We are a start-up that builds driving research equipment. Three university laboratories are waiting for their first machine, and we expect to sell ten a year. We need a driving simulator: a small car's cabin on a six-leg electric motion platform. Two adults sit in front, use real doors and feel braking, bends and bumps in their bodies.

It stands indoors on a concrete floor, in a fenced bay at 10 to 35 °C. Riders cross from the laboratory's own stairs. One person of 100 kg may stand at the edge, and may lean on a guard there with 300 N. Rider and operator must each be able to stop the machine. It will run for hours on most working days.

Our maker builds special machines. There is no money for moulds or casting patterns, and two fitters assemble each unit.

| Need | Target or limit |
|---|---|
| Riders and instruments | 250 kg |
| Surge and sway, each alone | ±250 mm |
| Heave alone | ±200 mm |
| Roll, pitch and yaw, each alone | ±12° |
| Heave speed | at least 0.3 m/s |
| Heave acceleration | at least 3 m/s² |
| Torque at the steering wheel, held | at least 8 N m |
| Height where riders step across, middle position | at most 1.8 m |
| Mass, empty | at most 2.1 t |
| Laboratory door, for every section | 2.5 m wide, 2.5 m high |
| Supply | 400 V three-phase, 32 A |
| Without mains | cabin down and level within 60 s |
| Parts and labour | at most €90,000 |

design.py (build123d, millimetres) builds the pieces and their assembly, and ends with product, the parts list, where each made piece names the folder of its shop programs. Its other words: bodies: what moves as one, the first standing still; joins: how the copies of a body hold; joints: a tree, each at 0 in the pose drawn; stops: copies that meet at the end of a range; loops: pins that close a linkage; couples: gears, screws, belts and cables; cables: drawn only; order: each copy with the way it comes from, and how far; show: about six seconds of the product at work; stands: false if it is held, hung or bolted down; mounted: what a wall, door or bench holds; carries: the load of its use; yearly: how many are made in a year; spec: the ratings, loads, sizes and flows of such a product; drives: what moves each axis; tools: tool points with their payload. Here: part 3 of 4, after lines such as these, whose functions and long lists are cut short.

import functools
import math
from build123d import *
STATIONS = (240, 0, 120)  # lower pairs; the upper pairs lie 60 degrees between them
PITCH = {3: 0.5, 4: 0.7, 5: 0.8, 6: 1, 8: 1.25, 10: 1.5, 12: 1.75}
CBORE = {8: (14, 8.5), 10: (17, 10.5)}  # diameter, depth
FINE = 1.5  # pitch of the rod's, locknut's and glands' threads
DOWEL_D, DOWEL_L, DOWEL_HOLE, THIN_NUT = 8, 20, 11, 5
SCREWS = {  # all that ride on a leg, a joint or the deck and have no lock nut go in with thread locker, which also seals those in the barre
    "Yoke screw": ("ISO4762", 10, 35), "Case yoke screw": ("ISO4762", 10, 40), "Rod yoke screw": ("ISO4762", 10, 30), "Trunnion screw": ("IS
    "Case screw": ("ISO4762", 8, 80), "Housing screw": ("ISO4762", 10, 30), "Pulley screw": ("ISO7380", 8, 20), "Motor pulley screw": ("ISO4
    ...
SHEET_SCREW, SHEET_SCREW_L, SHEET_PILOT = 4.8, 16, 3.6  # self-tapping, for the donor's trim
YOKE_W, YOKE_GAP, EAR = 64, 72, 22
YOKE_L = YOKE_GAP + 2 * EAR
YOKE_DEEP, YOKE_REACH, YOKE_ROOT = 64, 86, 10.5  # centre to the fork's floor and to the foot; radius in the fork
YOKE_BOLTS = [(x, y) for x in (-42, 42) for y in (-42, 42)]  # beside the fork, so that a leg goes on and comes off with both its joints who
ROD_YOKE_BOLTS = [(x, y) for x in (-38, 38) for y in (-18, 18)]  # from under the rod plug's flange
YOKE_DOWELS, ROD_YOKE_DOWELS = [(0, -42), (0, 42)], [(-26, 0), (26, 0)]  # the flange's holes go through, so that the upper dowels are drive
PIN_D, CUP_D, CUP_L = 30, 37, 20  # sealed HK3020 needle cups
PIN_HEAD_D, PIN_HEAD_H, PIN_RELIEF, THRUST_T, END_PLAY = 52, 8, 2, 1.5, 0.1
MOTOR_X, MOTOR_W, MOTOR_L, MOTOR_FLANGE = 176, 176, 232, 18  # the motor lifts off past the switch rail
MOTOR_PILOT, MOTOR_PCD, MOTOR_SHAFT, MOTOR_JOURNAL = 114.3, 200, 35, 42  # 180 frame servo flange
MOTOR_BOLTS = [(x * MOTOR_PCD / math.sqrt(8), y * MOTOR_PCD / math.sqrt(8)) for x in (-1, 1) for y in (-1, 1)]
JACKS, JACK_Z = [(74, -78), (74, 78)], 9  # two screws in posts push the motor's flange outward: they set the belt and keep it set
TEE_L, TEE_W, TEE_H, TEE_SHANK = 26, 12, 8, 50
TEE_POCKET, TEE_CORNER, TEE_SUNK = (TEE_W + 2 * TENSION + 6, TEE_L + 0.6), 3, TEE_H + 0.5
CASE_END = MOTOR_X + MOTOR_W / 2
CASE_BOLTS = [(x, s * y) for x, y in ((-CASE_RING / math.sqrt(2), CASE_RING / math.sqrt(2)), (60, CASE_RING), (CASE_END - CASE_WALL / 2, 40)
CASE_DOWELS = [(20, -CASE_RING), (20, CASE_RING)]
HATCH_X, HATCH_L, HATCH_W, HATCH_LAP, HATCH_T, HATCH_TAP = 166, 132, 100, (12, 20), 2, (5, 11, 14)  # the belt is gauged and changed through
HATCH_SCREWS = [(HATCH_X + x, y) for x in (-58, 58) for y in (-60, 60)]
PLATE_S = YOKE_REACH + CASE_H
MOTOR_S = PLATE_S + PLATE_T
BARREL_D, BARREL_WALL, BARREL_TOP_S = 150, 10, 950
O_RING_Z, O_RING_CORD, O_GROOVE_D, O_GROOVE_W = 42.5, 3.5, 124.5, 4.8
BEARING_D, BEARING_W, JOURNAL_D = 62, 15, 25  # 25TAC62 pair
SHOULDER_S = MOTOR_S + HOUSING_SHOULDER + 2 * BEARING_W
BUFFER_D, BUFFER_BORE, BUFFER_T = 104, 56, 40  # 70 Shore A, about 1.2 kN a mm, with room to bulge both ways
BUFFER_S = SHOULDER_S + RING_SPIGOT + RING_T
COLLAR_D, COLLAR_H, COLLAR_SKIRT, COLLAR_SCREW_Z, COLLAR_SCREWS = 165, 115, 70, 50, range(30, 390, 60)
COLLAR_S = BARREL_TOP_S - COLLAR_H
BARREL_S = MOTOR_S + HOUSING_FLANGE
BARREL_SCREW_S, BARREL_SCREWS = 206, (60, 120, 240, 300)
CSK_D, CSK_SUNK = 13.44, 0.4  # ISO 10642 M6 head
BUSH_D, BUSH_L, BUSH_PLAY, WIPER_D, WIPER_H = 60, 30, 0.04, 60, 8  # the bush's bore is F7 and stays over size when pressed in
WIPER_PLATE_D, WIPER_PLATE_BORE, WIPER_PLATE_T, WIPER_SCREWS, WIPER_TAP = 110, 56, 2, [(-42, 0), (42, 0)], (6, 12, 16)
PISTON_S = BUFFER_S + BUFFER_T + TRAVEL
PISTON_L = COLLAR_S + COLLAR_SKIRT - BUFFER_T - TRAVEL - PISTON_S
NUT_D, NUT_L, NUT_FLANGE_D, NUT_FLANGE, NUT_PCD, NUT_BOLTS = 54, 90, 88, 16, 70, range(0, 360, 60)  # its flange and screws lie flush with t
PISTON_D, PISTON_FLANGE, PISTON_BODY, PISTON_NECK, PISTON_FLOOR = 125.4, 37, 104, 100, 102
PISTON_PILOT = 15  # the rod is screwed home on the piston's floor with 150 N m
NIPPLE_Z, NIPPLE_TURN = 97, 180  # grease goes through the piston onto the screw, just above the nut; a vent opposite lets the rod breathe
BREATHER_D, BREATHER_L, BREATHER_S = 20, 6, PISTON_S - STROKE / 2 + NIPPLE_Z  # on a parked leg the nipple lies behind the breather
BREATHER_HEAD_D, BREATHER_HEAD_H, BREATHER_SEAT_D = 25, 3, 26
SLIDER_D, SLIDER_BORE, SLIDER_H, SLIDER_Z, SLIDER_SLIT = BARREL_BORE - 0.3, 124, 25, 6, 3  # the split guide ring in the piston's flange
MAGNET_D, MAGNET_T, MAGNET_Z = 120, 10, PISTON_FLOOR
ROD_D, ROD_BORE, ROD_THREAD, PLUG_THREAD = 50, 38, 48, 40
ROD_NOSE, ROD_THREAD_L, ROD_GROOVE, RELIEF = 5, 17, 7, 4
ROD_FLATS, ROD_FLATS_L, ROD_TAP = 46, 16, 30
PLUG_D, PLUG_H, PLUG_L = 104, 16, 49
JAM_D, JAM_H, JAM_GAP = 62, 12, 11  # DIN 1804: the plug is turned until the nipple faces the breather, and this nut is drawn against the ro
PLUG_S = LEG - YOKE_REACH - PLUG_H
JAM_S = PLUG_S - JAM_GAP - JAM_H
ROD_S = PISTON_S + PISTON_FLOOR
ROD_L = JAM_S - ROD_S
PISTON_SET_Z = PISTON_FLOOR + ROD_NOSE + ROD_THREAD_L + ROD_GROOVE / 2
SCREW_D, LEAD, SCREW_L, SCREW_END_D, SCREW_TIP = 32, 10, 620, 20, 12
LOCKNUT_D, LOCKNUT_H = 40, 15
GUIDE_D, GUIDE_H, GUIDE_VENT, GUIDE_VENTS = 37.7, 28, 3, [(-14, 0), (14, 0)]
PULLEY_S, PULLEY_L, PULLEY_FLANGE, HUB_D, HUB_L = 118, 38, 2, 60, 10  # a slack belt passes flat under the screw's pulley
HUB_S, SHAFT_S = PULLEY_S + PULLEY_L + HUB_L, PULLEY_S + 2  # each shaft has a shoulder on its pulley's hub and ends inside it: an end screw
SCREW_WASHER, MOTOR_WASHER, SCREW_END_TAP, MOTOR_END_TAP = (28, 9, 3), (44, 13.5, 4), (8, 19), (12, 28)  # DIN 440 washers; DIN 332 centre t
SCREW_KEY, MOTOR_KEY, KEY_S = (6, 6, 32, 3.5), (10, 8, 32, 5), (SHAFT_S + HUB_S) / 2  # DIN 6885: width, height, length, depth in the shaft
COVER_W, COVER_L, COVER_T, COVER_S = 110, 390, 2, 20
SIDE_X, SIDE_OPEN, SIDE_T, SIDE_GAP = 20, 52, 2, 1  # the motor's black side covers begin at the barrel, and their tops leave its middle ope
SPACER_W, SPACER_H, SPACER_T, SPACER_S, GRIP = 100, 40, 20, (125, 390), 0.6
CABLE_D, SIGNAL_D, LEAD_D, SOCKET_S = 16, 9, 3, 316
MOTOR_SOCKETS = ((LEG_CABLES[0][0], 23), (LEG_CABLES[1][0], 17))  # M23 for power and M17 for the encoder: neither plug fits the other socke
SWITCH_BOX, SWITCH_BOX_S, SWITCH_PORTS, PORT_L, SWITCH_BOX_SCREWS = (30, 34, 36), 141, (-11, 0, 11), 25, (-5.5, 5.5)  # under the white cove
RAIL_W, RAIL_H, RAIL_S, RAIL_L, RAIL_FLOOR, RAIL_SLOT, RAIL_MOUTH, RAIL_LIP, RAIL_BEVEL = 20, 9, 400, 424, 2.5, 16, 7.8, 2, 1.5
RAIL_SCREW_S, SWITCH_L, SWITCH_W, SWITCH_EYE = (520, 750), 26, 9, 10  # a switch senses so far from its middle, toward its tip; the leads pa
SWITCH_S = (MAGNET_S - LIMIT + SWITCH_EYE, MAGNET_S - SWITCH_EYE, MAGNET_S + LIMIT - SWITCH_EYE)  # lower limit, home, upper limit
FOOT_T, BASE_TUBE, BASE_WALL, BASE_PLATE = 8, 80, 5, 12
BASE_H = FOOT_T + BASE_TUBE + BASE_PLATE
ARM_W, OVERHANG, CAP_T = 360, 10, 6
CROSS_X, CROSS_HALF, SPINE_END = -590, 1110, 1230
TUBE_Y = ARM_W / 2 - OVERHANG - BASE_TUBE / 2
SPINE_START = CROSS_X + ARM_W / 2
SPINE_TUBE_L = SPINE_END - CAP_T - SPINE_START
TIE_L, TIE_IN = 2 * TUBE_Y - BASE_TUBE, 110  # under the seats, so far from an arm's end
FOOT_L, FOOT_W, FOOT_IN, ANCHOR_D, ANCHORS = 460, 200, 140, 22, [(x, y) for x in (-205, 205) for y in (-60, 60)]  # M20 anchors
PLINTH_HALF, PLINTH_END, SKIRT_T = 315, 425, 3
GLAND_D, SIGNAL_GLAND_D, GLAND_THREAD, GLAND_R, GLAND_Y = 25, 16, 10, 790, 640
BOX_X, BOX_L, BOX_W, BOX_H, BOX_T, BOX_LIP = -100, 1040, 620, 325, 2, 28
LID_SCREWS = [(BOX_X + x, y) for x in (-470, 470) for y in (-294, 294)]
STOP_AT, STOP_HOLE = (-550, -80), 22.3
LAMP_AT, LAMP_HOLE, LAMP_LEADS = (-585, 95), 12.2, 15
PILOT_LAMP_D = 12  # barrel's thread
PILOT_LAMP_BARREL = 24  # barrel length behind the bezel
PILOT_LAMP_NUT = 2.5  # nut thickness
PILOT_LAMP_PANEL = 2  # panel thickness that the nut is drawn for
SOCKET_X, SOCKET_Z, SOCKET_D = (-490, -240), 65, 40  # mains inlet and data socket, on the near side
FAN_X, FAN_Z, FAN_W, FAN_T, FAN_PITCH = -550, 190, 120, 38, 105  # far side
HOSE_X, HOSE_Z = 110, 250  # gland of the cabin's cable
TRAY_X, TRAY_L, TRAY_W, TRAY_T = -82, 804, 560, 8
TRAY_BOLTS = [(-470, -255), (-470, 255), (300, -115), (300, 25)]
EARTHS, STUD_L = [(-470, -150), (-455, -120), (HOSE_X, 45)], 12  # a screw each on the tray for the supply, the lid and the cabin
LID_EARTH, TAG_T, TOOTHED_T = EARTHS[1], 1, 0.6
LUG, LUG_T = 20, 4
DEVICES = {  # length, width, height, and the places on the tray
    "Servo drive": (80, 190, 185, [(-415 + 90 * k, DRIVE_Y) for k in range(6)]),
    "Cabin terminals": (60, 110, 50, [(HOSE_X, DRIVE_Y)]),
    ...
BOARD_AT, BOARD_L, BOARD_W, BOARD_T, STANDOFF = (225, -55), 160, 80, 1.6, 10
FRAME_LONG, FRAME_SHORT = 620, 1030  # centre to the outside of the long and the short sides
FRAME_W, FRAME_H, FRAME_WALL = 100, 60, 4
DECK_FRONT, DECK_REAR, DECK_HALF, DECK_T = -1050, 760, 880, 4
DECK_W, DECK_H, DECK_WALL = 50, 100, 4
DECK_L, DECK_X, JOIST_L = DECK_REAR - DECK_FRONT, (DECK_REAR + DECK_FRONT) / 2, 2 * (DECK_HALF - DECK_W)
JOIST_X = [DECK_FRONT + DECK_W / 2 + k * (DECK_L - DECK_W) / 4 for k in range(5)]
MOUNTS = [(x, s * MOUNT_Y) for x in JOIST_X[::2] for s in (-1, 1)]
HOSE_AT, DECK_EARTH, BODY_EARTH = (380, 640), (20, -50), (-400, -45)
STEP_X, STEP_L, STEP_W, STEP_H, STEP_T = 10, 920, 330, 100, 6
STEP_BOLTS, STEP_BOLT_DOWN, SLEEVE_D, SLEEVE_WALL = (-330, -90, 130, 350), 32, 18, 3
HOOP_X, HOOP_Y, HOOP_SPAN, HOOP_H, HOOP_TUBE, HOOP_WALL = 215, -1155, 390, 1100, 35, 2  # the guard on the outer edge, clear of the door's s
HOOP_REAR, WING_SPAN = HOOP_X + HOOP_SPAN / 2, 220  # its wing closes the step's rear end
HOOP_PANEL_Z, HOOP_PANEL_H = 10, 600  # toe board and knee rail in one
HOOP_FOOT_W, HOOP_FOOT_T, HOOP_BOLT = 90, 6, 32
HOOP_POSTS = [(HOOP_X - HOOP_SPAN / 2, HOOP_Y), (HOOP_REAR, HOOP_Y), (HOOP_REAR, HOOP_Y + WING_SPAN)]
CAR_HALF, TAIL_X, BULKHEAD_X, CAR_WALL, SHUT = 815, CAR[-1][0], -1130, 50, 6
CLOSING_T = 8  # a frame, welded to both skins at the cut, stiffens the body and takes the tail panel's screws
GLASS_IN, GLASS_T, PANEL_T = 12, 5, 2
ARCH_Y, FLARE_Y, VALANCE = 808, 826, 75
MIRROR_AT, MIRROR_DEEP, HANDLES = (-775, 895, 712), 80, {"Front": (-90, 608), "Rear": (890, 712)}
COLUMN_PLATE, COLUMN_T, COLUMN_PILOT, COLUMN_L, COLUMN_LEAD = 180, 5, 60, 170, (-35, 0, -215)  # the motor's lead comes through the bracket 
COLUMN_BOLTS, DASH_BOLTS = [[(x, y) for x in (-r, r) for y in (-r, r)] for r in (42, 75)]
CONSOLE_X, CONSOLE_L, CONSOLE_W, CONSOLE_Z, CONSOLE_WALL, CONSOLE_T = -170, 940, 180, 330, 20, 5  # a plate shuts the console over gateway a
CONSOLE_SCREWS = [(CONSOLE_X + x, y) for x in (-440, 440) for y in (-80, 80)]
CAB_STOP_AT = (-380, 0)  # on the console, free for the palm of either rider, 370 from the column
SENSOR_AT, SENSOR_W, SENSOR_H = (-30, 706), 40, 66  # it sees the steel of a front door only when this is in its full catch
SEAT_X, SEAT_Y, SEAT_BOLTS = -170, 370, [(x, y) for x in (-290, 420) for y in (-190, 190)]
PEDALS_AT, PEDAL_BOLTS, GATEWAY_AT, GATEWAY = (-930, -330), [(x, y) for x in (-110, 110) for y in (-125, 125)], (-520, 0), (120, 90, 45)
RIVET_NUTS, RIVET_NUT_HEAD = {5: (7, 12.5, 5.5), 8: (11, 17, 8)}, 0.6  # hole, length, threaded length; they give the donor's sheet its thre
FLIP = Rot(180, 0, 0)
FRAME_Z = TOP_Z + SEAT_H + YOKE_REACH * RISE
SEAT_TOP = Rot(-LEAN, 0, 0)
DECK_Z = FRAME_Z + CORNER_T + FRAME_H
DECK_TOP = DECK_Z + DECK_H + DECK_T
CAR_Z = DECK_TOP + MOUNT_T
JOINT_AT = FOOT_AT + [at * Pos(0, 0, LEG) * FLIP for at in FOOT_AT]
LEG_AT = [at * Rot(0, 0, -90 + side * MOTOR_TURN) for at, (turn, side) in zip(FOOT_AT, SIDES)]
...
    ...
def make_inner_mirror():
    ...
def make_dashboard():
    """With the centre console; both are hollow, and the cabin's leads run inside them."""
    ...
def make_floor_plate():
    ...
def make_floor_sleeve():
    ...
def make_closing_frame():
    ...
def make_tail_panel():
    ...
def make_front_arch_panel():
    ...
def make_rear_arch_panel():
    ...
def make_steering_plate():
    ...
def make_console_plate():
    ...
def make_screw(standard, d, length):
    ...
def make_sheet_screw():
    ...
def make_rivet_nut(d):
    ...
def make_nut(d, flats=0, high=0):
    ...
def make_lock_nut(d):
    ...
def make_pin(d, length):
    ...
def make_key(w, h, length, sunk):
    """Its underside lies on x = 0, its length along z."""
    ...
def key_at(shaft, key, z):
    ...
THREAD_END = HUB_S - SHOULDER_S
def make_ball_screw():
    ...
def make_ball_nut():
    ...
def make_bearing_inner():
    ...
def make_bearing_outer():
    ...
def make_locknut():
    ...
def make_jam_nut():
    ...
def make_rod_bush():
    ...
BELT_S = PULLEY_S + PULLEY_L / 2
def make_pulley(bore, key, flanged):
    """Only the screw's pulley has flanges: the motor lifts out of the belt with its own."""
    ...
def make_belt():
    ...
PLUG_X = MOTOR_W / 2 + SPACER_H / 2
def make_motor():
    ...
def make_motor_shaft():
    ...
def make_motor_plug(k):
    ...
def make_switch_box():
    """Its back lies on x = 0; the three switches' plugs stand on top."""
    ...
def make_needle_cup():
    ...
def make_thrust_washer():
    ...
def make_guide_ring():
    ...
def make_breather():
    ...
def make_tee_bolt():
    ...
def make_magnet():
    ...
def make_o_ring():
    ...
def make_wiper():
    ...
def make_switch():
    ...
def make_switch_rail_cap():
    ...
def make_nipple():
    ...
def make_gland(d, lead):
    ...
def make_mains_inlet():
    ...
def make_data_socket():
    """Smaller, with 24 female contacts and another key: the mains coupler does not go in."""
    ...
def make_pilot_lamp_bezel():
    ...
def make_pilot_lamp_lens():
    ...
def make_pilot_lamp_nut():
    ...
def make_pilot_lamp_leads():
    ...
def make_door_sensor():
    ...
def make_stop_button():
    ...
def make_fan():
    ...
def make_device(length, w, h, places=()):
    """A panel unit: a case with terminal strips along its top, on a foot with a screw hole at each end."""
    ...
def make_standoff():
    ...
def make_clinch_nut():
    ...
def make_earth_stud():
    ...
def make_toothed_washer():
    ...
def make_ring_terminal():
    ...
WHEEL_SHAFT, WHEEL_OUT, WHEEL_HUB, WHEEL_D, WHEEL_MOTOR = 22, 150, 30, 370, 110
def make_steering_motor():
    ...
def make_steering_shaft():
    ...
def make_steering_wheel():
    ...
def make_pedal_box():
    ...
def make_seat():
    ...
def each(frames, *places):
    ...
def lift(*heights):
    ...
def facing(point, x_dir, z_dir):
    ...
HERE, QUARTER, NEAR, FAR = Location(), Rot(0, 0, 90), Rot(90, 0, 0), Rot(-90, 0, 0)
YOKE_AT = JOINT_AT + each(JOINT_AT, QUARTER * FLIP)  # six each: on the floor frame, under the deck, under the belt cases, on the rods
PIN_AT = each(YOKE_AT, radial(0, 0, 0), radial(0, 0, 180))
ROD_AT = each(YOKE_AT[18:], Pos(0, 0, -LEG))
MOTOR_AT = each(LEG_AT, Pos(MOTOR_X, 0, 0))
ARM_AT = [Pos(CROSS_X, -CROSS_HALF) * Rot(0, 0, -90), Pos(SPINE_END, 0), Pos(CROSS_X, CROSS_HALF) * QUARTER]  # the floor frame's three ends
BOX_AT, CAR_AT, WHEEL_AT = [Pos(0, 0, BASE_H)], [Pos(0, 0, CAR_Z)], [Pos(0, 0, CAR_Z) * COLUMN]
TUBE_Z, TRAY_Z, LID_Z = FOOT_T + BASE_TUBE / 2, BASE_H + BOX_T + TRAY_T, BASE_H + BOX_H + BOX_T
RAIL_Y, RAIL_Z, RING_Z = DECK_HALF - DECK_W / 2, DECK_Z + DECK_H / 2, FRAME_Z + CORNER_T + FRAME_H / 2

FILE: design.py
PIN_HEAD_Z, NUT_S, TIP_S = YOKE_L / 2 + END_PLAY + THRUST_T, PISTON_S + NUT_FLANGE, SHOULDER_S + SCREW_L
COVER_X = CASE_END + SPACER_H + COVER_T
SOCKET_AT = [Pos(x, -BOX_W / 2, BASE_H + SOCKET_Z) * NEAR for x in SOCKET_X]
STOP_PLACES = [Pos(*STOP_AT, LID_Z), Pos(*CAB_STOP_AT, CAR_Z + CONSOLE_Z + CONSOLE_T)]
HOSE_PLACES = [Pos(HOSE_X, BOX_W / 2, BASE_H + HOSE_Z) * FAR, Pos(*HOSE_AT, DECK_TOP - DECK_T) * FLIP]
STEP_BOLT_AT = [Pos(x, DECK_WALL - DECK_HALF, DECK_TOP - STEP_BOLT_DOWN) * FAR for x in STEP_BOLTS]
BOND_AT = [Pos(*DECK_EARTH, DECK_TOP), Pos(*BODY_EARTH, CAR_Z + CAR_WALL)]
AT = {
    "Foot": each(ARM_AT, Pos(-FOOT_IN, 0) * QUARTER),
    "Cross tube": [Pos(CROSS_X + s * TUBE_Y, 0, TUBE_Z) * QUARTER for s in (-1, 1)],
    "Spine tube": [Pos(SPINE_START - OVERHANG + SPINE_TUBE_L / 2, s * TUBE_Y, TUBE_Z) for s in (-1, 1)],
    "Tie tube": each(ARM_AT, Pos(-TIE_IN, 0, TUBE_Z) * QUARTER),
    "End cap": each(ARM_AT, facing((-OVERHANG - CAP_T, 0, TUBE_Z), (0, 1, 0), (1, 0, 0))),
    "Skirt": [facing((SPINE_START - OVERHANG, s * (PLINTH_HALF - OVERHANG), TUBE_Z), (1, 0, 0), (0, -s, 0)) for s in (-1, 1)],
    "Cross plate": lift(BASE_H - BASE_PLATE),
    "Spine plate": lift(BASE_H - BASE_PLATE),
    "Floor gland": top(CROSS_GLANDS[GLAND_D] + SPINE_GLANDS[GLAND_D], BASE_H),
    "Signal gland": top(CROSS_GLANDS[SIGNAL_GLAND_D] + SPINE_GLANDS[SIGNAL_GLAND_D], BASE_H),
    "Joint seat": each(JOINT_AT, Pos(0, 0, -YOKE_REACH) * SEAT_TOP.inverse()),
    "Yoke": YOKE_AT[:18],
    "Rod yoke": YOKE_AT[18:],
    "Yoke dowel": each(YOKE_AT[:18], *top(YOKE_DOWELS, -YOKE_REACH - DOWEL_HOLE)) + each(YOKE_AT[18:], *top(ROD_YOKE_DOWELS, -YOKE_REACH - DOWEL_HOLE)),
    "Yoke screw": each(YOKE_AT[:12], *top(YOKE_BOLTS, -YOKE_DEEP)),
    "Case yoke screw": each(YOKE_AT[12:18], *top(YOKE_BOLTS, -YOKE_DEEP)),
    "Rod yoke screw": each(YOKE_AT[18:], *under(ROD_YOKE_BOLTS, -YOKE_REACH - PLUG_H)),
    "Cross block": JOINT_AT,
    "Needle cup": each(PIN_AT, *lift((YOKE_GAP + EAR - CUP_L) / 2)),
    "Thrust washer": each(PIN_AT, *lift(PIN_HEAD_Z - THRUST_T)),
    "Trunnion": each(PIN_AT, *lift(PIN_HEAD_Z)),
    "Trunnion screw": each(PIN_AT, *lift(PIN_HEAD_Z + PIN_HEAD_H - CBORE[10][1])),
    "Belt case": each(LEG_AT, *lift(YOKE_REACH)),
    "Case dowel": each(LEG_AT, *top(CASE_DOWELS, PLATE_S + DOWEL_HOLE - DOWEL_L)),
    "Case screw": each(LEG_AT, *under(CASE_BOLTS, YOKE_REACH + CBORE[8][1])),
    "Hatch": each(LEG_AT, *lift(YOKE_REACH - HATCH_T)),
    "Hatch screw": each(LEG_AT, *under(HATCH_SCREWS, YOKE_REACH - HATCH_T)),
    "Motor plate": each(LEG_AT, *lift(PLATE_S)),
    "Bearing housing": each(LEG_AT, *lift(MOTOR_S)),
    "Housing screw": each(LEG_AT, *under(HOUSING_BOLTS, PLATE_S + CBORE[10][1])),
    "O-ring": each(LEG_AT, *lift(MOTOR_S + O_RING_Z)),
    "Screw bearing": each(LEG_AT, *lift(SHOULDER_S - 2 * BEARING_W, SHOULDER_S - BEARING_W)),
    "Bearing ring": each(LEG_AT, *lift(SHOULDER_S)),
    "Ring screw": each(LEG_AT, *top(RING_BOLTS, BUFFER_S - CBORE[8][1])),
    "Buffer": each(LEG_AT, *lift(BUFFER_S, COLLAR_S + COLLAR_SKIRT - BUFFER_T)),
    "Ball screw": each(LEG_AT, *lift(SHOULDER_S)),
    "Locknut": each(LEG_AT, *lift(SHOULDER_S - 2 * BEARING_W - LOCKNUT_H)),
    "Tip guide": each(LEG_AT, *lift(TIP_S)),
    "Tip screw": each(LEG_AT, *lift(TIP_S + GUIDE_H - CBORE[8][1])),
    "Ball nut": each(LEG_AT, *lift(NUT_S)),
    "Nut screw": each(LEG_AT, *under(NUT_HOLES, PISTON_S + CBORE[8][1])),
    "Piston": each(LEG_AT, *lift(PISTON_S)),
    "Guide ring": each(LEG_AT, *lift(PISTON_S + SLIDER_Z)),
    "Magnet": each(LEG_AT, *lift(PISTON_S + MAGNET_Z)),
    "Piston set screw": each(LEG_AT, radial(ROD_ROOT / 2 + SCREWS["Piston set screw"][2], PISTON_S + PISTON_SET_Z, 0)),
    "Rod": each(ROD_AT, *lift(ROD_S)),
    "Rod plug": each(ROD_AT, *lift(PLUG_S)),
    "Jam nut": each(ROD_AT, *lift(JAM_S)),
    "Barrel": each(LEG_AT, *lift(BARREL_S)),
    "Barrel screw": each(LEG_AT, *[radial(BARREL_D / 2, BARREL_SCREW_S, a) for a in BARREL_SCREWS]),
    "Grease nipple": each(LEG_AT, radial(PISTON_BODY / 2, PISTON_S + NIPPLE_Z, NIPPLE_TURN)),
    "Breather": each(LEG_AT, radial(BARREL_D / 2 - BREATHER_HEAD_H, BREATHER_S, NIPPLE_TURN)),
    "Collar": each(LEG_AT, *lift(COLLAR_S)),
    "Collar screw": each(LEG_AT, *[radial(COLLAR_D / 2 - CSK_SUNK, COLLAR_S + COLLAR_SCREW_Z, a) for a in COLLAR_SCREWS]),
    "Rod bush": each(LEG_AT, *lift(COLLAR_S + COLLAR_SKIRT)),
    "Wiper": each(LEG_AT, *lift(BARREL_TOP_S - WIPER_H)),
    "Wiper plate": each(LEG_AT, *lift(BARREL_TOP_S)),
    "Wiper screw": each(LEG_AT, *top(WIPER_SCREWS, BARREL_TOP_S + WIPER_PLATE_T)),
    "Switch rail": each(LEG_AT, Pos(BARREL_D / 2, 0, RAIL_S)),
    "Rail screw": each(LEG_AT, *[radial(BARREL_D / 2 + RAIL_FLOOR, s, 0) for s in RAIL_SCREW_S]),
    "Switch rail cap": each(LEG_AT, Pos(BARREL_D / 2, 0, RAIL_S + RAIL_L)),
    "Switch": each(LEG_AT, *[Pos(BARREL_D / 2, 0, s) for s in SWITCH_S]),
    "Switch box": each(LEG_AT, Pos(CASE_END, 0, SWITCH_BOX_S)),
    "Switch box screw": each(each(LEG_AT, *BOX_SCREWS), *lift(SWITCH_BOX[0])),
    "Jack post": each(LEG_AT, *top(JACKS, MOTOR_S)),
    "Jack screw": each(LEG_AT, *[Pos(MOTOR_X - MOTOR_W / 2, y, 0) * radial(SCREWS["Jack screw"][2], MOTOR_S + JACK_Z, 180) for _, y in JACKS]),
    "Left motor cover": LEG_AT,
    "Right motor cover": LEG_AT,
    "Motor cover screw": each(each(LEG_AT, *SIDE_SCREWS), *lift(SIDE_T)),
    "Motor": each(MOTOR_AT, *lift(MOTOR_S)),
    "Motor bolt": each(MOTOR_AT, *under(MOTOR_BOLTS, PLATE_S + TEE_SUNK)),
    "Motor nut": each(MOTOR_AT, *top(MOTOR_BOLTS, MOTOR_S + MOTOR_FLANGE)),
    **{name: each(MOTOR_AT, Pos(PLUG_X, y, SOCKET_S)) for name, (y, _) in zip(("Motor plug", "Encoder plug"), MOTOR_SOCKETS)},
    "Screw key": each(LEG_AT, key_at(SCREW_END_D, SCREW_KEY, KEY_S)),
    "Motor key": each(MOTOR_AT, key_at(MOTOR_SHAFT, MOTOR_KEY, KEY_S)),
    "Screw pulley": each(LEG_AT, *lift(PULLEY_S)),
    "Motor pulley": each(MOTOR_AT, *lift(PULLEY_S)),
    "Pulley washer": each(LEG_AT, Pos(0, 0, PULLEY_S) * FLIP),
    "Pulley screw": each(LEG_AT, Pos(0, 0, PULLEY_S - SCREW_WASHER[2]) * FLIP),
    "Motor pulley washer": each(MOTOR_AT, Pos(0, 0, PULLEY_S) * FLIP),
    "Motor pulley screw": each(MOTOR_AT, Pos(0, 0, PULLEY_S - MOTOR_WASHER[2]) * FLIP),
    "Belt": each(LEG_AT, *lift(BELT_S)),
    "Cable block": each(LEG_AT, *[Pos(CASE_END + SPACER_H / 2, 0, s) * Rot(0, turn, 0) * Pos(0, 0, -SPACER_T / 2) for s in SPACER_S for turn in (180, 0)]),
    "Cable cover": each(LEG_AT, Pos(COVER_X, 0, COVER_S) * Rot(0, -90, 0)),
    "Cover screw": each(LEG_AT, *[radial(COVER_X, s, 0) for s in SPACER_S]),
    "Cabinet shell": BOX_AT,
    "Cabinet end": [facing((BOX_X + s * (BOX_L / 2 - BOX_T), 0, BASE_H + BOX_H / 2), (0, 1, 0), (s, 0, 0)) for s in (-1, 1)],
    "Clinch nut": under(LID_SCREWS, BASE_H + BOX_H - BOX_T),
    "Lid": lift(LID_Z),
    "Lid screw": top(LID_SCREWS, LID_Z),
    "Mains inlet": SOCKET_AT[:1],
    "Data socket": SOCKET_AT[1:],
    "Socket nut": each(SOCKET_AT, Pos(0, 0, -BOX_T) * FLIP),
    "Stop button": STOP_PLACES,
    "Button nut": [at * Pos(0, 0, -t) * FLIP for at, t in zip(STOP_PLACES, (BOX_T, CONSOLE_T))],
    **{name: top([LAMP_AT], LID_Z) for name in ("Pilot lamp", "Lamp lens", "Lamp leads", "Lamp nut")},
    "Hose gland": HOSE_PLACES,
    "Gland nut": [at * Pos(0, 0, -t) * FLIP for at, t in zip(HOSE_PLACES, (BOX_T, DECK_T))],
    "Fan": [Pos(FAN_X, BOX_W / 2 - BOX_T, BASE_H + FAN_Z) * NEAR],
    "Fan screw": [Pos(x, BOX_W / 2, BASE_H + z) * FAR for x, z in FAN_SCREWS],
    "Mounting plate": lift(TRAY_Z - TRAY_T),
    "Tray screw": top(TRAY_BOLTS, TRAY_Z),

    **{name: top(places, TRAY_Z) for name, (_, _, _, places) in DEVICES.items()},
    "Device screw": top(DEVICE_SCREWS, TRAY_Z + LUG_T),
    "Earth tag": each(top(EARTHS, TRAY_Z), Rot(0, 0, -90)) + [Pos(*LID_EARTH, LID_Z - BOX_T) * Rot(0, 0, -90) * FLIP] + each(BOND_AT, Rot(0, 0, 180)),
    "Earth stud": under([LID_EARTH], LID_Z),
    "Earth nut": under([LID_EARTH], LID_Z - BOX_T - TAG_T - TOOTHED_T) + under([DECK_EARTH], DECK_TOP - DECK_T),
    "Earth screw": top(EARTHS, TRAY_Z + TAG_T + TOOTHED_T),
    "Bond screw": each(BOND_AT, *lift(TAG_T + TOOTHED_T)),
    "Standoff": top(STANDOFFS, TRAY_Z),
    "Brake board": top([BOARD_AT], TRAY_Z + STANDOFF),
    "Board screw": top(STANDOFFS, TRAY_Z + STANDOFF + BOARD_T),
    "Frame side": [Rot(0, 0, turn - 90) * Pos(0, FRAME_LONG - FRAME_W / 2, RING_Z) for turn in STATIONS],
    "Frame corner": [Rot(0, 0, turn - 150) * Pos(0, FRAME_SHORT - FRAME_W / 2, RING_Z) for turn in STATIONS],
    "Corner plate": [Rot(0, 0, turn - 60) * Pos(0, 0, FRAME_Z) for turn in STATIONS],
    "Joist": [Pos(x, 0, RAIL_Z) * QUARTER for x in JOIST_X[1::2]],
    "Mount joist": [Pos(x, 0, RAIL_Z) * QUARTER for x in JOIST_X[::2]],
    "Joist sleeve": under(MOUNTS, DECK_Z + DECK_H - DECK_WALL),
    "Step rail": [Pos(DECK_X, -RAIL_Y, RAIL_Z)],
    "Deck rail": [Pos(DECK_X, RAIL_Y, RAIL_Z)],
    "Rail cap": [facing((DECK_X + e * DECK_L / 2, s * RAIL_Y, RAIL_Z), (0, 1, 0), (e, 0, 0)) for s in (-1, 1) for e in (-1, 1)],
    "Deck plate": lift(DECK_TOP - DECK_T),
    "Body mount": top(MOUNTS, DECK_TOP),
    "Body screw": under(MOUNTS, DECK_Z + DECK_H - DECK_WALL - JOIST_SLEEVE_L),
    "Step": [Pos(STEP_X, STEP_Y, DECK_TOP)],
    "Step end": [facing((STEP_X + s * TREAD_L / 2, STEP_Y, DECK_TOP), (0, s, 0), (s, 0, 0)) for s in (-1, 1)],
    "Step rib": [facing((x - STEP_T / 2, STEP_Y, DECK_TOP - STEP_T), (0, 1, 0), (1, 0, 0)) for x, _ in HOOP_POSTS[:2]],
    "Rail sleeve": STEP_BOLT_AT,
    "Step screw": each(STEP_BOLT_AT, *lift(SLEEVE_L)),
    "Step nut": each(STEP_BOLT_AT, Pos(0, 0, -DECK_WALL - STEP_T) * FLIP),
    "Hoop foot": top(HOOP_POSTS, DECK_TOP),
    "Hoop post": [facing((x, y, DECK_TOP + HOOP_FOOT_T + POST_L / 2), (0, 0, 1), way) for (x, y), way in zip(HOOP_POSTS, ((0, -1, 0), (0, 1, 0), (-1, 0, 0)))],
    "Hoop rail": [Pos(HOOP_X, HOOP_Y, DECK_TOP + HOOP_FOOT_T + POST_L) * NEAR],
    "Wing rail": [facing((HOOP_REAR, HOOP_Y + (WING_SPAN + HOOP_TUBE / 2) / 2, DECK_TOP + HOOP_FOOT_T + POST_L), (0, 1, 0), (1, 0, 0))],
    "Hoop panel": [Pos(HOOP_X, HOOP_Y, DECK_TOP + HOOP_PANEL_Z)],
    "Wing panel": [Pos(HOOP_REAR, HOOP_Y + WING_SPAN / 2, DECK_TOP + HOOP_PANEL_Z) * QUARTER],
    "Hoop screw": top(HOOP_BOLTS, DECK_TOP + HOOP_FOOT_T),
    "Hoop nut": under(HOOP_BOLTS, DECK_TOP - STEP_T),
    "Mirror glass": each(CAR_AT, *[Pos(MIRROR_AT[0] + MIRROR_DEEP / 2, s * MIRROR_AT[1], MIRROR_AT[2]) for s in (-1, 1)]),
    "Floor sleeve": top(MOUNTS, CAR_Z),
    "Floor plate": [Pos(x, y, CAR_Z + CAR_WALL) * Rot(0, 0, 180 * (y < 0)) for x, y in MOUNTS],
    "Closing frame": each(CAR_AT, facing((TAIL_X, 0, 0), (0, 1, 0), (1, 0, 0))),
    "Tail panel": each(CAR_AT, facing((TAIL_X + CLOSING_T, 0, 0), (0, 1, 0), (1, 0, 0))),
    "Front arch panel": each(CAR_AT, *[Pos(0, y, 0) * NEAR for y in (-ARCH_Y - RIVET_NUT_HEAD, ARCH_Y + RIVET_NUT_HEAD + PANEL_T)]),
    "Rear arch panel": each(CAR_AT, *[Pos(0, y, 0) * NEAR for y in (-ARCH_Y - RIVET_NUT_HEAD, ARCH_Y + RIVET_NUT_HEAD + PANEL_T)]),
    "Panel screw": each(each(CAR_AT, *TAIL_SCREWS), *lift(PANEL_T)),
    "Arch screw": each(each(CAR_AT, *FILLER_SCREWS), *lift(RIVET_NUT_HEAD + PANEL_T)),
    "Seat": each(CAR_AT, *top([(SEAT_X, -SEAT_Y), (SEAT_X, SEAT_Y)], CAR_WALL)),
    "Rivet nut": each(CAR_AT, *PEDAL_SCREWS),
    "Small rivet nut": each(CAR_AT, *SKIN_SCREWS),
    "Pedal box": each(CAR_AT, *top([PEDALS_AT], CAR_WALL + RIVET_NUT_HEAD)),
    "Floor screw": each(each(CAR_AT, *PEDAL_SCREWS), *lift(6 + RIVET_NUT_HEAD)) + each(each(CAR_AT, *SEAT_SCREWS), *lift(6)),
    "Gateway": each(CAR_AT, *top([GATEWAY_AT], CAR_WALL + RIVET_NUT_HEAD)),
    "Gateway screw": each(each(CAR_AT, *GATEWAY_SCREWS), *lift(RIVET_NUT_HEAD + LUG_T)),
    "Door sensor": each(CAR_AT, *top([(SENSOR_AT[0], s * SENSOR_AT[1]) for s in (-1, 1)], CAR_WALL + RIVET_NUT_HEAD)),
    "Sensor screw": each(each(CAR_AT, *SENSOR_SCREWS), *lift(RIVET_NUT_HEAD + LUG_T)),
    "Console plate": each(CAR_AT, *lift(CONSOLE_Z)),
    "Console screw": each(CAR_AT, *top(CONSOLE_SCREWS, CONSOLE_Z + CONSOLE_T)),
    "Steering plate": WHEEL_AT,
    "Steering motor": each(WHEEL_AT, FLIP),
    "Steering screw": each(WHEEL_AT, *top(COLUMN_BOLTS + DASH_BOLTS, COLUMN_T)),
    "Steering wheel": each(WHEEL_AT, *lift(WHEEL_OUT - WHEEL_HUB)),
    "Wheel screw": each(WHEEL_AT, *lift(WHEEL_OUT + 10)),
}
AT.update({moving: AT[fixed] for moving, fixed in (("Bearing inner ring", "Screw bearing"), ("Motor shaft", "Motor"), ("Steering shaft", "Steering motor"))})
AT["Earth washer"] = each(AT["Earth tag"], *lift(TAG_T))
DOOR_SET = [f"{hand} {part}".capitalize() for hand in ("left", "right") for part in ("front door", "front window", "quarter light", "rear door", "rear window", "rear light")]
DONOR = ["Car body", "Windscreen", "Inner mirror", "Dashboard", *DOOR_SET]
AT.update({name: CAR_AT for name in DONOR})


def placed(name, piece):
    return [at * piece for at in AT[name]]


if __name__ == "__main__":
    assembly = Compound(children=[
        *placed("Foot", make_foot()),  # Foot
        *placed("Cross tube", make_cross_tube()),  # Cross tube
        *placed("Spine tube", make_spine_tube()),  # Spine tube
        *placed("Tie tube", make_tie_tube()),  # Tie tube
        *placed("End cap", make_end_cap()),  # End cap
        *placed("Skirt", make_skirt()),  # Skirt
        *placed("Cross plate", make_cross_plate()),  # Cross plate
        *placed("Spine plate", make_spine_plate()),  # Spine plate
        *placed("Joint seat", make_joint_seat()),  # Joint seat
        *placed("Yoke", make_yoke()),  # Yoke
        *placed("Rod yoke", make_rod_yoke()),  # Rod yoke
        *placed("Cross block", make_cross_block()),  # Cross block
        *placed("Trunnion", make_trunnion()),  # Trunnion
        *placed("Belt case", make_belt_case()),  # Belt case
        *placed("Hatch", make_hatch()),  # Hatch
        *placed("Motor plate", make_motor_plate()),  # Motor plate
        *placed("Jack post", make_jack_post()),  # Jack post
        *placed("Left motor cover", make_left_motor_cover()),  # Left motor cover
        *placed("Right motor cover", make_right_motor_cover()),  # Right motor cover
        *placed("Bearing housing", make_bearing_housing()),  # Bearing housing
        *placed("Bearing ring", make_bearing_ring()),  # Bearing ring
        *placed("Buffer", make_buffer()),  # Buffer
        *placed("Tip guide", make_tip_guide()),  # Tip guide
        *placed("Piston", make_piston()),  # Piston
        *placed("Rod", make_rod()),  # Rod
        *placed("Rod plug", make_rod_plug()),  # Rod plug
        *placed("Barrel", make_barrel()),  # Barrel
        *placed("Collar", make_collar()),  # Collar
        *placed("Wiper plate", make_wiper_plate()),  # Wiper plate
        *placed("Switch rail", make_switch_rail()),  # Switch rail
        *placed("Cable block", make_cable_block()),  # Cable block
        *placed("Cable cover", make_cable_cover()),  # Cable cover
        *placed("Cabinet shell", make_cabinet_shell()),  # Cabinet shell
        *placed("Cabinet end", make_cabinet_end()),  # Cabinet end
        *placed("Lid", make_lid()),  # Lid
        *placed("Mounting plate", make_mounting_plate()),  # Mounting plate
        *placed("Brake board", make_brake_board()),  # Brake board
        *placed("Frame side", make_frame_side()),  # Frame side
        *placed("Frame corner", make_frame_corner()),  # Frame corner
        *placed("Corner plate", make_corner_plate()),  # Corner plate
        *placed("Joist", make_joist()),  # Joist
        *placed("Mount joist", make_mount_joist()),  # Mount joist
        *placed("Joist sleeve", make_joist_sleeve()),  # Joist sleeve
        *placed("Step rail", make_step_rail()),  # Step rail
        *placed("Rail sleeve", make_rail_sleeve()),  # Rail sleeve
        *placed("Deck rail", make_deck_rail()),  # Deck rail
        *placed("Rail cap", make_rail_cap()),  # Rail cap
        *placed("Deck plate", make_deck_plate()),  # Deck plate
        *placed("Body mount", make_body_mount()),  # Body mount
        *placed("Step", make_step()),  # Step
        *placed("Step end", make_step_end()),  # Step end
        *placed("Step rib", make_step_rib()),  # Step rib
        *placed("Hoop foot", make_hoop_foot()),  # Hoop foot
        *placed("Hoop post", make_hoop_post()),  # Hoop post
        *placed("Hoop rail", make_hoop_rail()),  # Hoop rail
        *placed("Wing rail", make_wing_rail()),  # Wing rail
        *placed("Hoop panel", make_hoop_panel()),  # Hoop panel
        *placed("Wing panel", make_wing_panel()),  # Wing panel
        *placed("Floor plate", make_floor_plate()),  # Floor plate
        *placed("Floor sleeve", make_floor_sleeve()),  # Floor sleeve
        *placed("Closing frame", make_closing_frame()),  # Closing frame
        *placed("Tail panel", make_tail_panel()),  # Tail panel
        *placed("Front arch panel", make_front_arch_panel()),  # Front arch panel
        *placed("Rear arch panel", make_rear_arch_panel()),  # Rear arch panel
        *placed("Steering plate", make_steering_plate()),  # Steering plate
        *placed("Console plate", make_console_plate()),  # Console plate
        *placed("Needle cup", make_needle_cup()),  # Needle cup
        *placed("Thrust washer", make_thrust_washer()),  # Thrust washer
        *placed("O-ring", make_o_ring()),  # O-ring
        *placed("Ball screw", make_ball_screw()),  # Ball screw
        *placed("Ball nut", make_ball_nut()),  # Ball nut
        *placed("Locknut", make_locknut()),  # Locknut
        *placed("Guide ring", make_guide_ring()),  # Guide ring
        *placed("Magnet", make_magnet()),  # Magnet
        *placed("Wiper", make_wiper()),  # Wiper
        *placed("Rod bush", make_rod_bush()),  # Rod bush
        *placed("Jam nut", make_jam_nut()),  # Jam nut
        *placed("Switch", make_switch()),  # Switch
        *placed("Switch rail cap", make_switch_rail_cap()),  # Switch rail cap
        *placed("Switch box", make_switch_box()),  # Switch box
        *placed("Motor", make_motor()),  # Motor
        *placed("Motor shaft", make_motor_shaft()),  # Motor shaft
        *placed("Motor plug", make_motor_plug(0)),  # Motor plug
        *placed("Encoder plug", make_motor_plug(1)),  # Encoder plug
        *placed("Belt", make_belt()),  # Belt
        *placed("Clinch nut", make_clinch_nut()),  # Clinch nut
        *placed("Earth stud", make_earth_stud()),  # Earth stud
        *placed("Earth nut", make_nut(5)),  # Earth nut
        *placed("Stop button", make_stop_button()),  # Stop button
        *placed("Pilot lamp", make_pilot_lamp_bezel()),  # Pilot lamp
        *placed("Lamp lens", make_pilot_lamp_lens()),  # Lamp lens
        *placed("Lamp leads", make_pilot_lamp_leads()),  # Lamp leads
        *placed("Door sensor", make_door_sensor()),  # Door sensor
        *placed("Rivet nut", make_rivet_nut(8)),  # Rivet nut
        *placed("Small rivet nut", make_rivet_nut(5)),  # Small rivet nut
        *placed("Fan", make_fan()),  # Fan
        *placed("Standoff", make_standoff()),  # Standoff
        *placed("Car body", make_car_body()),  # Car body
        *placed("Windscreen", make_windscreen()),  # Windscreen
        *placed("Inner mirror", make_inner_mirror()),  # Inner mirror
        *placed("Dashboard", make_dashboard()),  # Dashboard
        *placed("Mirror glass", make_mirror_glass()),  # Mirror glass
        *placed("Seat", make_seat()),  # Seat
        *placed("Pedal box", make_pedal_box()),  # Pedal box
        *placed("Steering motor", make_steering_motor()),  # Steering motor
        *placed("Steering shaft", make_steering_shaft()),  # Steering shaft
        *placed("Steering wheel", make_steering_wheel()),  # Steering wheel
        *placed("Left front door", make_door("Front", -1)),  # Left front door
        *placed("Left front window", make_pane("Front", 0, -1)),  # Left front window
        *placed("Left quarter light", make_pane("Front", 1, -1)),  # Left quarter light
        *placed("Left rear door", make_door("Rear", -1)),  # Left rear door
        *placed("Left rear window", make_pane("Rear", 0, -1)),  # Left rear window
        *placed("Left rear light", make_pane("Rear", 1, -1)),  # Left rear light
        *placed("Right front door", make_door("Front", 1)),  # Right front door
        *placed("Right front window", make_pane("Front", 0, 1)),  # Right front window
        *placed("Right quarter light", make_pane("Front", 1, 1)),  # Right quarter light
        *placed("Right rear door", make_door("Rear", 1)),  # Right rear door
        *placed("Right rear window", make_pane("Rear", 0, 1)),  # Right rear window
        *placed("Right rear light", make_pane("Rear", 1, 1)),  # Right rear light
        *placed("Screw bearing", make_bearing_outer()),  # Screw bearing
        *placed("Bearing inner ring", make_bearing_inner()),  # Bearing inner ring
        *placed("Screw key", make_key(*SCREW_KEY)),  # Screw key
        *placed("Motor key", make_key(*MOTOR_KEY)),  # Motor key
        *placed("Screw pulley", make_pulley(SCREW_END_D, SCREW_KEY, True)),  # Screw pulley
        *placed("Motor pulley", make_pulley(MOTOR_SHAFT, MOTOR_KEY, False)),  # Motor pulley
        *placed("Pulley washer", ring(*SCREW_WASHER)),  # Pulley washer
        *placed("Motor pulley washer", ring(*MOTOR_WASHER)),  # Motor pulley washer
        *placed("Grease nipple", make_nipple()),  # Grease nipple
        *placed("Breather", make_breather()),  # Breather
        *placed("Floor gland", make_gland(GLAND_D, CABLE_D)),  # Floor gland
        *placed("Signal gland", make_gland(SIGNAL_GLAND_D, SIGNAL_D)),  # Signal gland
        *placed("Hose gland", make_gland(GLAND_D, CABLE_D)),  # Hose gland
        *placed("Mains inlet", make_mains_inlet()),  # Mains inlet
        *placed("Data socket", make_data_socket()),  # Data socket
        *placed("Earth tag", make_ring_terminal()),  # Earth tag
        *placed("Earth washer", make_toothed_washer()),  # Earth washer
        *placed("Gateway", make_device(*GATEWAY)),  # Gateway
        *placed("Servo drive", make_device(*DEVICES["Servo drive"])),  # Servo drive
        *placed("Braking resistor", make_device(*DEVICES["Braking resistor"])),  # Braking resistor
        *placed("Main breaker", make_device(*DEVICES["Main breaker"])),  # Main breaker
        *placed("Drive breakers", make_device(*DEVICES["Drive breakers"])),  # Drive breakers
        *placed("Control breaker", make_device(*DEVICES["Control breaker"])),  # Control breaker
        *placed("Cabin terminals", make_device(*DEVICES["Cabin terminals"])),  # Cabin terminals
        *placed("Mains filter", make_device(*DEVICES["Mains filter"])),  # Mains filter
        *placed("Contactor", make_device(*DEVICES["Contactor"])),  # Contactor
        *placed("Safety relay", make_device(*DEVICES["Safety relay"])),  # Safety relay
        *placed("Power supply", make_device(*DEVICES["Power supply"])),  # Power supply
        *placed("Battery unit", make_device(*DEVICES["Battery unit"])),  # Battery unit
        *placed("Lowering relay", make_device(*DEVICES["Lowering relay"])),  # Lowering relay
        *placed("Motion controller", make_device(*DEVICES["Motion controller"])),  # Motion controller
        *placed("Fuse terminals", make_device(*DEVICES["Fuse terminals"])),  # Fuse terminals
        *placed("Yoke dowel", make_pin(DOWEL_D, DOWEL_L)),  # Yoke dowel
        *placed("Case dowel", make_pin(DOWEL_D, DOWEL_L)),  # Case dowel
        *placed("Motor nut", make_lock_nut(12)),  # Motor nut
        *placed("Step nut", make_lock_nut(10)),  # Step nut
        *placed("Hoop nut", make_lock_nut(8)),  # Hoop nut
        *placed("Socket nut", make_nut(SOCKET_D, 46, THIN_NUT)),  # Socket nut
        *placed("Button nut", make_nut(22, 27, THIN_NUT)),  # Button nut
        *placed("Gland nut", make_nut(GLAND_D, 30, THIN_NUT)),  # Gland nut
        *placed("Lamp nut", make_pilot_lamp_nut()),  # Lamp nut
        *placed("Yoke screw", make_screw(*SCREWS["Yoke screw"])),  # Yoke screw
        *placed("Case yoke screw", make_screw(*SCREWS["Case yoke screw"])),  # Case yoke screw
        *placed("Rod yoke screw", make_screw(*SCREWS["Rod yoke screw"])),  # Rod yoke screw
        *placed("Trunnion screw", make_screw(*SCREWS["Trunnion screw"])),  # Trunnion screw
        *placed("Case screw", make_screw(*SCREWS["Case screw"])),  # Case screw
        *placed("Housing screw", make_screw(*SCREWS["Housing screw"])),  # Housing screw
        *placed("Ring screw", make_screw(*SCREWS["Ring screw"])),  # Ring screw
        *placed("Tip screw", make_screw(*SCREWS["Tip screw"])),  # Tip screw
        *placed("Nut screw", make_screw(*SCREWS["Nut screw"])),  # Nut screw
        *placed("Motor bolt", make_tee_bolt()),  # Motor bolt
        *placed("Hatch screw", make_screw(*SCREWS["Hatch screw"])),  # Hatch screw
        *placed("Piston set screw", make_screw(*SCREWS["Piston set screw"])),  # Piston set screw
        *placed("Pulley screw", make_screw(*SCREWS["Pulley screw"])),  # Pulley screw
        *placed("Motor pulley screw", make_screw(*SCREWS["Motor pulley screw"])),  # Motor pulley screw
        *placed("Jack screw", make_screw(*SCREWS["Jack screw"])),  # Jack screw
        *placed("Wiper screw", make_screw(*SCREWS["Wiper screw"])),  # Wiper screw
        *placed("Motor cover screw", make_screw(*SCREWS["Motor cover screw"])),  # Motor cover screw
        *placed("Switch box screw", make_screw(*SCREWS["Switch box screw"])),  # Switch box screw
        *placed("Barrel screw", make_screw(*SCREWS["Barrel screw"])),  # Barrel screw
        *placed("Collar screw", make_screw(*SCREWS["Collar screw"])),  # Collar screw
        *placed("Rail screw", make_screw(*SCREWS["Rail screw"])),  # Rail screw
        *placed("Cover screw", make_screw(*SCREWS["Cover screw"])),  # Cover screw
        *placed("Lid screw", make_screw(*SCREWS["Lid screw"])),  # Lid screw
        *placed("Fan screw", make_screw(*SCREWS["Fan screw"])),  # Fan screw
        *placed("Tray screw", make_screw(*SCREWS["Tray screw"])),  # Tray screw
        *placed("Device screw", make_screw(*SCREWS["Device screw"])),  # Device screw
        *placed("Earth screw", make_screw(*SCREWS["Earth screw"])),  # Earth screw
        *placed("Bond screw", make_screw(*SCREWS["Bond screw"])),  # Bond screw
        *placed("Board screw", make_screw(*SCREWS["Board screw"])),  # Board screw
        *placed("Body screw", make_screw(*SCREWS["Body screw"])),  # Body screw
        *placed("Step screw", make_screw(*SCREWS["Step screw"])),  # Step screw
        *placed("Hoop screw", make_screw(*SCREWS["Hoop screw"])),  # Hoop screw
        *placed("Panel screw", make_screw(*SCREWS["Panel screw"])),  # Panel screw
        *placed("Floor screw", make_screw(*SCREWS["Floor screw"])),  # Floor screw
        *placed("Gateway screw", make_screw(*SCREWS["Gateway screw"])),  # Gateway screw
        *placed("Arch screw", make_screw(*SCREWS["Arch screw"])),  # Arch screw
        *placed("Sensor screw", make_screw(*SCREWS["Sensor screw"])),  # Sensor screw
        *placed("Console screw", make_sheet_screw()),  # Console screw
        *placed("Steering screw", make_screw(*SCREWS["Steering screw"])),  # Steering screw
        *placed("Wheel screw", make_screw(*SCREWS["Wheel screw"])),  # Wheel screw
    ])


# ---------------------------------------------------------------- the product
def copies(*names, k=0, of=1):
    """The copies of these pieces; with k, the share of one leg (of 6), joint (12) or yoke (24)."""
    return [f"{name}-{n + 1}" for name in names for n in range(k * len(AT[name]) // of, (k + 1) * len(AT[name]) // of)]


def of_leg(k, *names):
    return copies(*names, k=k, of=6)


def of_yoke(k, *names):
    return copies(*names, k=k, of=24)


def point(at, *local):
    return list((at * Pos(*local)).position)


def heading(at, way=(0, 0, 1)):
    return [round(v, 9) for v in (at * Pos(*way)).position - at.position]


def thread(at, d, length, male=False, pitch=0):
    """It starts at this place and runs along its -z."""
    return {"male": male, "d": d, "pitch": pitch or PITCH[d], "from": point(at, 0, 0, 0), "to": point(at, 0, 0, -length)}


def made(material, finish, *names, **more):
    return {name: {"folder": name.lower().replace(" ", "_"), "material": material, "finish": finish, **more} for name in names}


def bought(name, material, finish, grams, *threads, **more):
    return {"bought": name, "material": material, "finish": finish, "grams": grams, **({"threads": list(threads)} if threads else {}), **more}


S355, SHEET, ALLOY, C45 = "structural steel S355", "steel DC01", "aluminium 6061-T6", "steel C45"
BLACK, WHITE, BLUE, MATT = "#17181c paint", "#eeeeec paint", "#141c3c paint", "#14161f paint"
DONOR_CAR = "donor car body shell with doors, latches, glass, cross beam, dashboard and console, small five-door MPV, stripped and cut behind the rear doors"
SERVO = "AC servo motor 180 frame, 400 V 3 kW, 14.3 N m, 2000 rpm, with 24 V holding brake of 30 N m, thermistor and absolute encoder"
BALL_SCREW = "ball screw 32 x 10, 740 long, C5, ends machined, with round flange nut"
SCREW_BEARING = "ball screw support bearing 25TAC62, 25 x 62 x 15, 60 degrees, sealed"
WHEEL_SERVO = "direct-drive steering servo motor 110 frame, 230 V 500 W, 10 N m, with drive, safe torque off and encoder"
LAMP = "panel indicator lamp 12 mm, LED, 24 V DC, red"
BRIGHT = ("Yoke screw", "Case yoke screw", "Rod yoke screw", "Collar screw", "Motor cover screw")
PIECES = {
    **made(S355, BLACK, "Foot", "Cross tube", "Spine tube", "Tie tube", "End cap", "Cross plate", "Spine plate", "Joint seat", "Frame side", "Frame corner", "Corner plate",
           "Joist", "Mount joist", "Joist sleeve", "Step rail", "Rail sleeve", "Deck rail", "Rail cap", "Deck plate", "Body mount", "Floor plate", "Floor sleeve"),
    **made("mild steel S235", BLACK, "Skirt", "Step", "Step end", "Step rib", "Steering plate"),
    **made("mild steel S235", MATT, "Closing frame"),
    **made("mild steel S235", "#e0b52a paint", "Hoop foot", "Hoop post", "Hoop rail", "Wing rail", "Hoop panel", "Wing panel"),
    **made(C45, "blackened steel", "Yoke", "Rod yoke", "Cross block", "Jack post"),
    **made("bearing steel 100Cr6", "steel", "Trunnion"),
    **made(ALLOY, BLACK, "Belt case", "Motor plate"),
    **made(ALLOY, "aluminium", "Bearing housing", "Bearing ring", "Mounting plate"),
    **made(ALLOY, "aluminium", "Piston", threads=[thread(Pos(0, 0, PISTON_L - PISTON_PILOT), ROD_THREAD, PISTON_L - PISTON_PILOT - PISTON_FLOOR - RELIEF, pitch=FINE)]),
    **made(C45, "chrome", "Rod", threads=[thread(Pos(0, 0, ROD_NOSE) * FLIP, ROD_THREAD, ROD_THREAD_L, True, FINE), thread(Pos(0, 0, ROD_L), PLUG_THREAD, ROD_TAP, pitch=FINE)]),
    **made(C45, "blackened steel", "Rod plug", threads=[thread(Pos(0, 0, -RELIEF), PLUG_THREAD, PLUG_L - RELIEF, True, FINE)]),
    **made(ALLOY, WHITE, "Barrel", "Collar"),
    **made("phosphor bronze", "bronze", "Tip guide"),
    **made("rubber NBR", "black rubber", "Buffer"),
    **made("aluminium 6063-T6", "aluminium", "Switch rail"),
    **made("acetal (POM)", "black plastic", "Cable block", "Console plate"),
    **made(SHEET, WHITE, "Cable cover", "Wiper plate", "Lid"),
    **made(SHEET, BLACK, "Cabinet shell", "Cabinet end", "Hatch", "Left motor cover", "Right motor cover"),
    **made(SHEET, MATT, "Tail panel", "Front arch panel", "Rear arch panel"),
    **made("FR4", "green plastic", "Brake board"),
    **{name: {"bought": f"{standard} M{d}x{length}", **({"finish": "zinc steel"} if name in BRIGHT else {})} for name, (standard, d, length) in SCREWS.items()},
    "Console screw": {"bought": f"TAPPING {SHEET_SCREW}x{SHEET_SCREW_L}"},
    **{name: {"bought": f"ISO7040 M{d}"} for name, d in (("Motor nut", 12), ("Step nut", 10), ("Hoop nut", 8))},
    "Earth nut": {"bought": "ISO4032 M5"},
    "Motor bolt": bought("T-head bolt DIN 186 B, M12 x 50, 8.8", "steel", "zinc steel", 62, thread(HERE, 12, TEE_SHANK, True)),
    **{name: {"bought": f"ISO2338 {DOWEL_D}x{DOWEL_L}"} for name in ("Yoke dowel", "Case dowel")},
    "Clinch nut": {"bought": "CLINCH M5"},
    "Earth stud": {"bought": f"STUD M5x{STUD_L}"},
    "Jam nut": bought("slotted round nut DIN 1804 M40 x 1.5", "steel", "blackened steel", 155, thread(Pos(0, 0, JAM_H), PLUG_THREAD, JAM_H, pitch=FINE)),
    "Rod bush": bought("self-lubricating bush 50 x 60 x 30, bronze with graphite plugs", "phosphor bronze", "bronze", 190),
    "Pulley washer": bought("washer DIN 440 R 9 x 28 x 3", "steel", "zinc steel", 13),
    "Motor pulley washer": bought("washer DIN 440 R 13.5 x 44 x 4", "steel", "zinc steel", 43),
    **{name: bought(f"steel blind rivet nut M{d} with reduced head", "steel", "zinc steel", grams, thread(Pos(0, 0, RIVET_NUT_HEAD - RIVET_NUTS[d][1]) * FLIP, d, RIVET_NUTS[d][2]))
       for name, d, grams in (("Rivet nut", 8, 5.3), ("Small rivet nut", 5, 1.6))},
    "Needle cup": bought("drawn cup needle bearing HK3020-2RS, 30 x 37 x 20, sealed and greased", "steel", "steel", 39),
    "Thrust washer": bought("PTFE-lined thrust washer 32 x 54 x 1.5", "steel", "steel", 16),
    "Ball screw": bought(BALL_SCREW, "steel", "steel", 4100, thread(Pos(0, 0, THREAD_END) * FLIP, JOURNAL_D, -2 * BEARING_W - THREAD_END, True, FINE), thread(Pos(0, 0, SCREW_L + SCREW_TIP), 8, 18),
                         thread(Pos(0, 0, SHAFT_S - SHOULDER_S) * FLIP, *SCREW_END_TAP)),
    "Ball nut": bought(BALL_SCREW, "steel", "steel", 1400),
    "Screw bearing": bought(SCREW_BEARING, "steel", "steel", 130),
    "Bearing inner ring": bought(SCREW_BEARING, "steel", "steel", 120),
    "Locknut": bought("precision locknut M25 x 1.5 with locking screws", "steel", "blackened steel", 85, thread(Pos(0, 0, LOCKNUT_H), JOURNAL_D, LOCKNUT_H, pitch=FINE)),
    "O-ring": bought("O-ring 124 x 3.5, NBR", "rubber NBR", "black rubber", 5),
    "Guide ring": bought("split piston guide ring 130 x 124 x 25, POM", "acetal (POM)", "white plastic", 40),
    "Breather": bought("sintered bronze vent plug M20 x 1.5, with a low collar and hexagon socket", "phosphor bronze", "bronze", 19, thread(HERE, BREATHER_D, BREATHER_L, True, FINE)),
    "Magnet": bought("ring magnet 120 x 100 x 10", "steel", "steel", 250),
    "Wiper": bought("press-in rod wiper seal 50 x 60 x 8, NBR on a steel ring", "rubber NBR", "black rubber", 8),
    "Switch": bought("bistable magnetic cylinder switch for a T-slot, 24 V, with clamp screw, lead and M8 plug", "PA6", "black plastic", 6),
    "Switch rail cap": bought("end cap for a T-slot rail", "PA6", "black plastic", 4),
    "Switch box": bought("sensor distributor box, three M8 ports, with moulded trunk cable, 24 V", "PA6", "black plastic", 70),
    "Grease nipple": bought("grease nipple DIN 71412 M6", "steel", "zinc steel", 3, thread(HERE, 6, 5.5, True)),
    "Motor": bought(SERVO, "aluminium", BLACK, 16500, thread(radial(MOTOR_W / 2, SPACER_S[1] - MOTOR_S, 0), 6, 17),
                    *[thread(Pos(PLUG_X, y, SOCKET_S - MOTOR_S), d, 12, True, 1) for y, d in MOTOR_SOCKETS]),
    "Motor shaft": bought(SERVO, "steel", "steel", 6500, thread(Pos(0, 0, SHAFT_S - MOTOR_S) * FLIP, *MOTOR_END_TAP)),
    "Motor plug": bought("M23 servo power plug, 6 poles, keyed, 630 V 30 A", "zinc", "nickel", 90, thread(HERE, 23, 12, pitch=1)),
    "Encoder plug": bought("M17 signal plug, 12 poles, keyed, 60 V", "zinc", "nickel", 50, thread(HERE, 17, 12, pitch=1)),
    "Screw key": bought("parallel key DIN 6885 A 6 x 6 x 32", "steel", "steel", 9),
    "Motor key": bought("parallel key DIN 6885 A 10 x 8 x 32", "steel", "steel", 19),
    **{name: bought(f"timing pulley HTD 30-8M-30, {kind}, with hub, bore {d} with keyway", "steel", "blackened steel", grams)
       for name, kind, d, grams in (("Screw pulley", "flanged", SCREW_END_D, 1350), ("Motor pulley", "plain", MOTOR_SHAFT, 1060))},
    "Belt": bought("timing belt round-tooth 8 mm pitch, 592 long, 30 wide", "rubber", "black rubber", 95, flexible=True),
    **{name: bought("cable gland M25 x 1.5 for 13 to 18 mm", "PA6", "black plastic", 20, thread(HERE, GLAND_D, GLAND_THREAD, True, FINE)) for name in ("Floor gland", "Hose gland")},
    "Signal gland": bought("cable gland M16 x 1.5 for 5 to 10 mm", "PA6", "black plastic", 7, thread(HERE, SIGNAL_GLAND_D, GLAND_THREAD, True, FINE)),
    **{name: bought(f"thin locknut M{d} x 1.5", "PA6", "black plastic", grams, thread(Pos(0, 0, THIN_NUT), d, THIN_NUT, pitch=FINE))
       for name, d, grams in (("Gland nut", GLAND_D, 2), ("Button nut", 22, 2), ("Socket nut", SOCKET_D, 4))},
    "Mains inlet": bought("round panel inlet, 5 poles, 400 V 32 A, M40 thread", "PA6", "black plastic", 140, thread(HERE, SOCKET_D, 20, True, FINE)),
    "Data socket": bought("round panel socket, 24 poles, 60 V, for Ethernet, stop circuit and the desk's keys and brake buttons, M40 thread", "PA6", "black plastic", 110, thread(HERE, SOCKET_D, 20, True, FINE)),
    "Stop button": bought("emergency stop button 22 mm, 40 mm head, twist release, 2 NC", "PA6", "#7a1414 plastic", 60, thread(HERE, 22, 13, True, FINE)),
    "Pilot lamp": bought(LAMP, "brass, nickel-plated", "nickel", 11.8, thread(HERE, PILOT_LAMP_D, PILOT_LAMP_BARREL - 2, True, 1)),
    "Lamp lens": bought(LAMP, "pc", "#7a1414 plastic", 0.21),
    "Lamp leads": bought(LAMP, "copper in pvc", "black plastic", 0.56),
    "Lamp nut": bought(LAMP, "brass, nickel-plated", "nickel", 1.7, thread(Pos(0, 0, -PILOT_LAMP_PANEL), PILOT_LAMP_D, PILOT_LAMP_NUT, pitch=1)),
    "Door sensor": bought("inductive safety sensor 40 x 40, 24 V, two outputs, range 12 mm, on its foot", "PA6", "yellow plastic", 220),
    "Fan": bought("axial fan 120 x 120 x 38, 24 V 14 W, 300 m3/h", "PBT-GF30", "black plastic", 330,
                  *[thread(at, 4, FAN_T) for at in under([(x - FAN_X, z - FAN_Z) for x, z in FAN_SCREWS], 0)]),
    "Servo drive": bought("EtherCAT servo drive 400 V 3 kW, 9 A rated, 27 A peak, with safe torque off, limit inputs, brake output, chopper and dynamic brake", "aluminium", "grey plastic", 2600),
    "Braking resistor": bought("braking resistor bank, six of 47 ohm 500 W in a finned case, each with a thermal cut-out", "aluminium", "aluminium", 5200),
    "Main breaker": bought("circuit breaker 3 poles, 400 V C32", "PA6", "light grey plastic", 380),
    "Drive breakers": bought("row of circuit breakers on a comb bar, six of 3 poles, 400 V C16, and one of 230 V C6", "PA6", "light grey plastic", 2400),
    "Control breaker": bought("circuit breaker 3 poles, 400 V C6", "PA6", "light grey plastic", 350),
    "Cabin terminals": bought("terminal block, 20 ways, 400 V 16 A", "PA6", "grey plastic", 160),
    "Mains filter": bought("mains filter for three phases and neutral, 480 V 36 A", "steel", "zinc steel", 1500),
    "Contactor": bought("contactor 4 poles, 400 V 40 A, 24 V coil", "PA6", "grey plastic", 600),
    "Safety relay": bought("safety relay 24 V, two channels, 6 A contacts, instant and delayed outputs", "PA6", "yellow plastic", 380),
    "Lowering relay": bought("relay 24 V, three force-guided contacts of 8 A", "PA6", "grey plastic", 120),
    "Power supply": bought("power supply 400 V to 24 V 20 A, 480 W", "aluminium", "aluminium", 1500),
    "Battery unit": bought("DC UPS 24 V 20 A with fused sealed lead battery of 3.4 Ah and its charger", "steel", "grey paint", 3300),
    "Motion controller": bought("real-time motion controller with EtherCAT and digital inputs and outputs, 24 V 20 W", "aluminium", "dark grey paint", 750),
    "Fuse terminals": bought("row of six two-level fuse terminals with 0 V returns, 24 V, bridged for 30 A, with 5 x 20 fuses: F6.3 A, T3.15 A, two T2 A, two T1 A", "PA6", "grey plastic", 220),
    "Gateway": bought("CAN gateway with covered cabin terminals, 24 V 5 W", "aluminium", "dark grey paint", 400),
    "Earth tag": bought("ring terminal M5, 6 mm2", "copper", "tin", 4),
    "Earth washer": bought("toothed lock washer DIN 6798 A, M5", "spring steel", "zinc steel", 0.3),

    "Standoff": bought("hexagon standoff M3 x 10, male-female", "brass", "brass", 2, thread(HERE, 3, 5, True), thread(Pos(0, 0, STANDOFF), 3, 7)),
    "Car body": bought(DONOR_CAR, "steel", BLUE, 300000, *[thread(at, d, depth) for d, depth, places in CAR_THREADS for at in places]),
    **{name: bought(DONOR_CAR, "steel", BLUE, 22000) if "door" in name else bought(DONOR_CAR, "glass", "clear", 3000 if "window" in name else 500) for name in DOOR_SET},
    "Windscreen": bought(DONOR_CAR, "glass", "clear", 12000),
    "Mirror glass": bought(DONOR_CAR, "glass", "chrome", 55),
    "Inner mirror": bought(DONOR_CAR, "ABS", "black plastic", 350),
    "Dashboard": bought(DONOR_CAR, "PP", "dark grey plastic", 40000),
    "Seat": bought("car front seat on rails, with belt", "steel", "dark grey plastic", 22000),
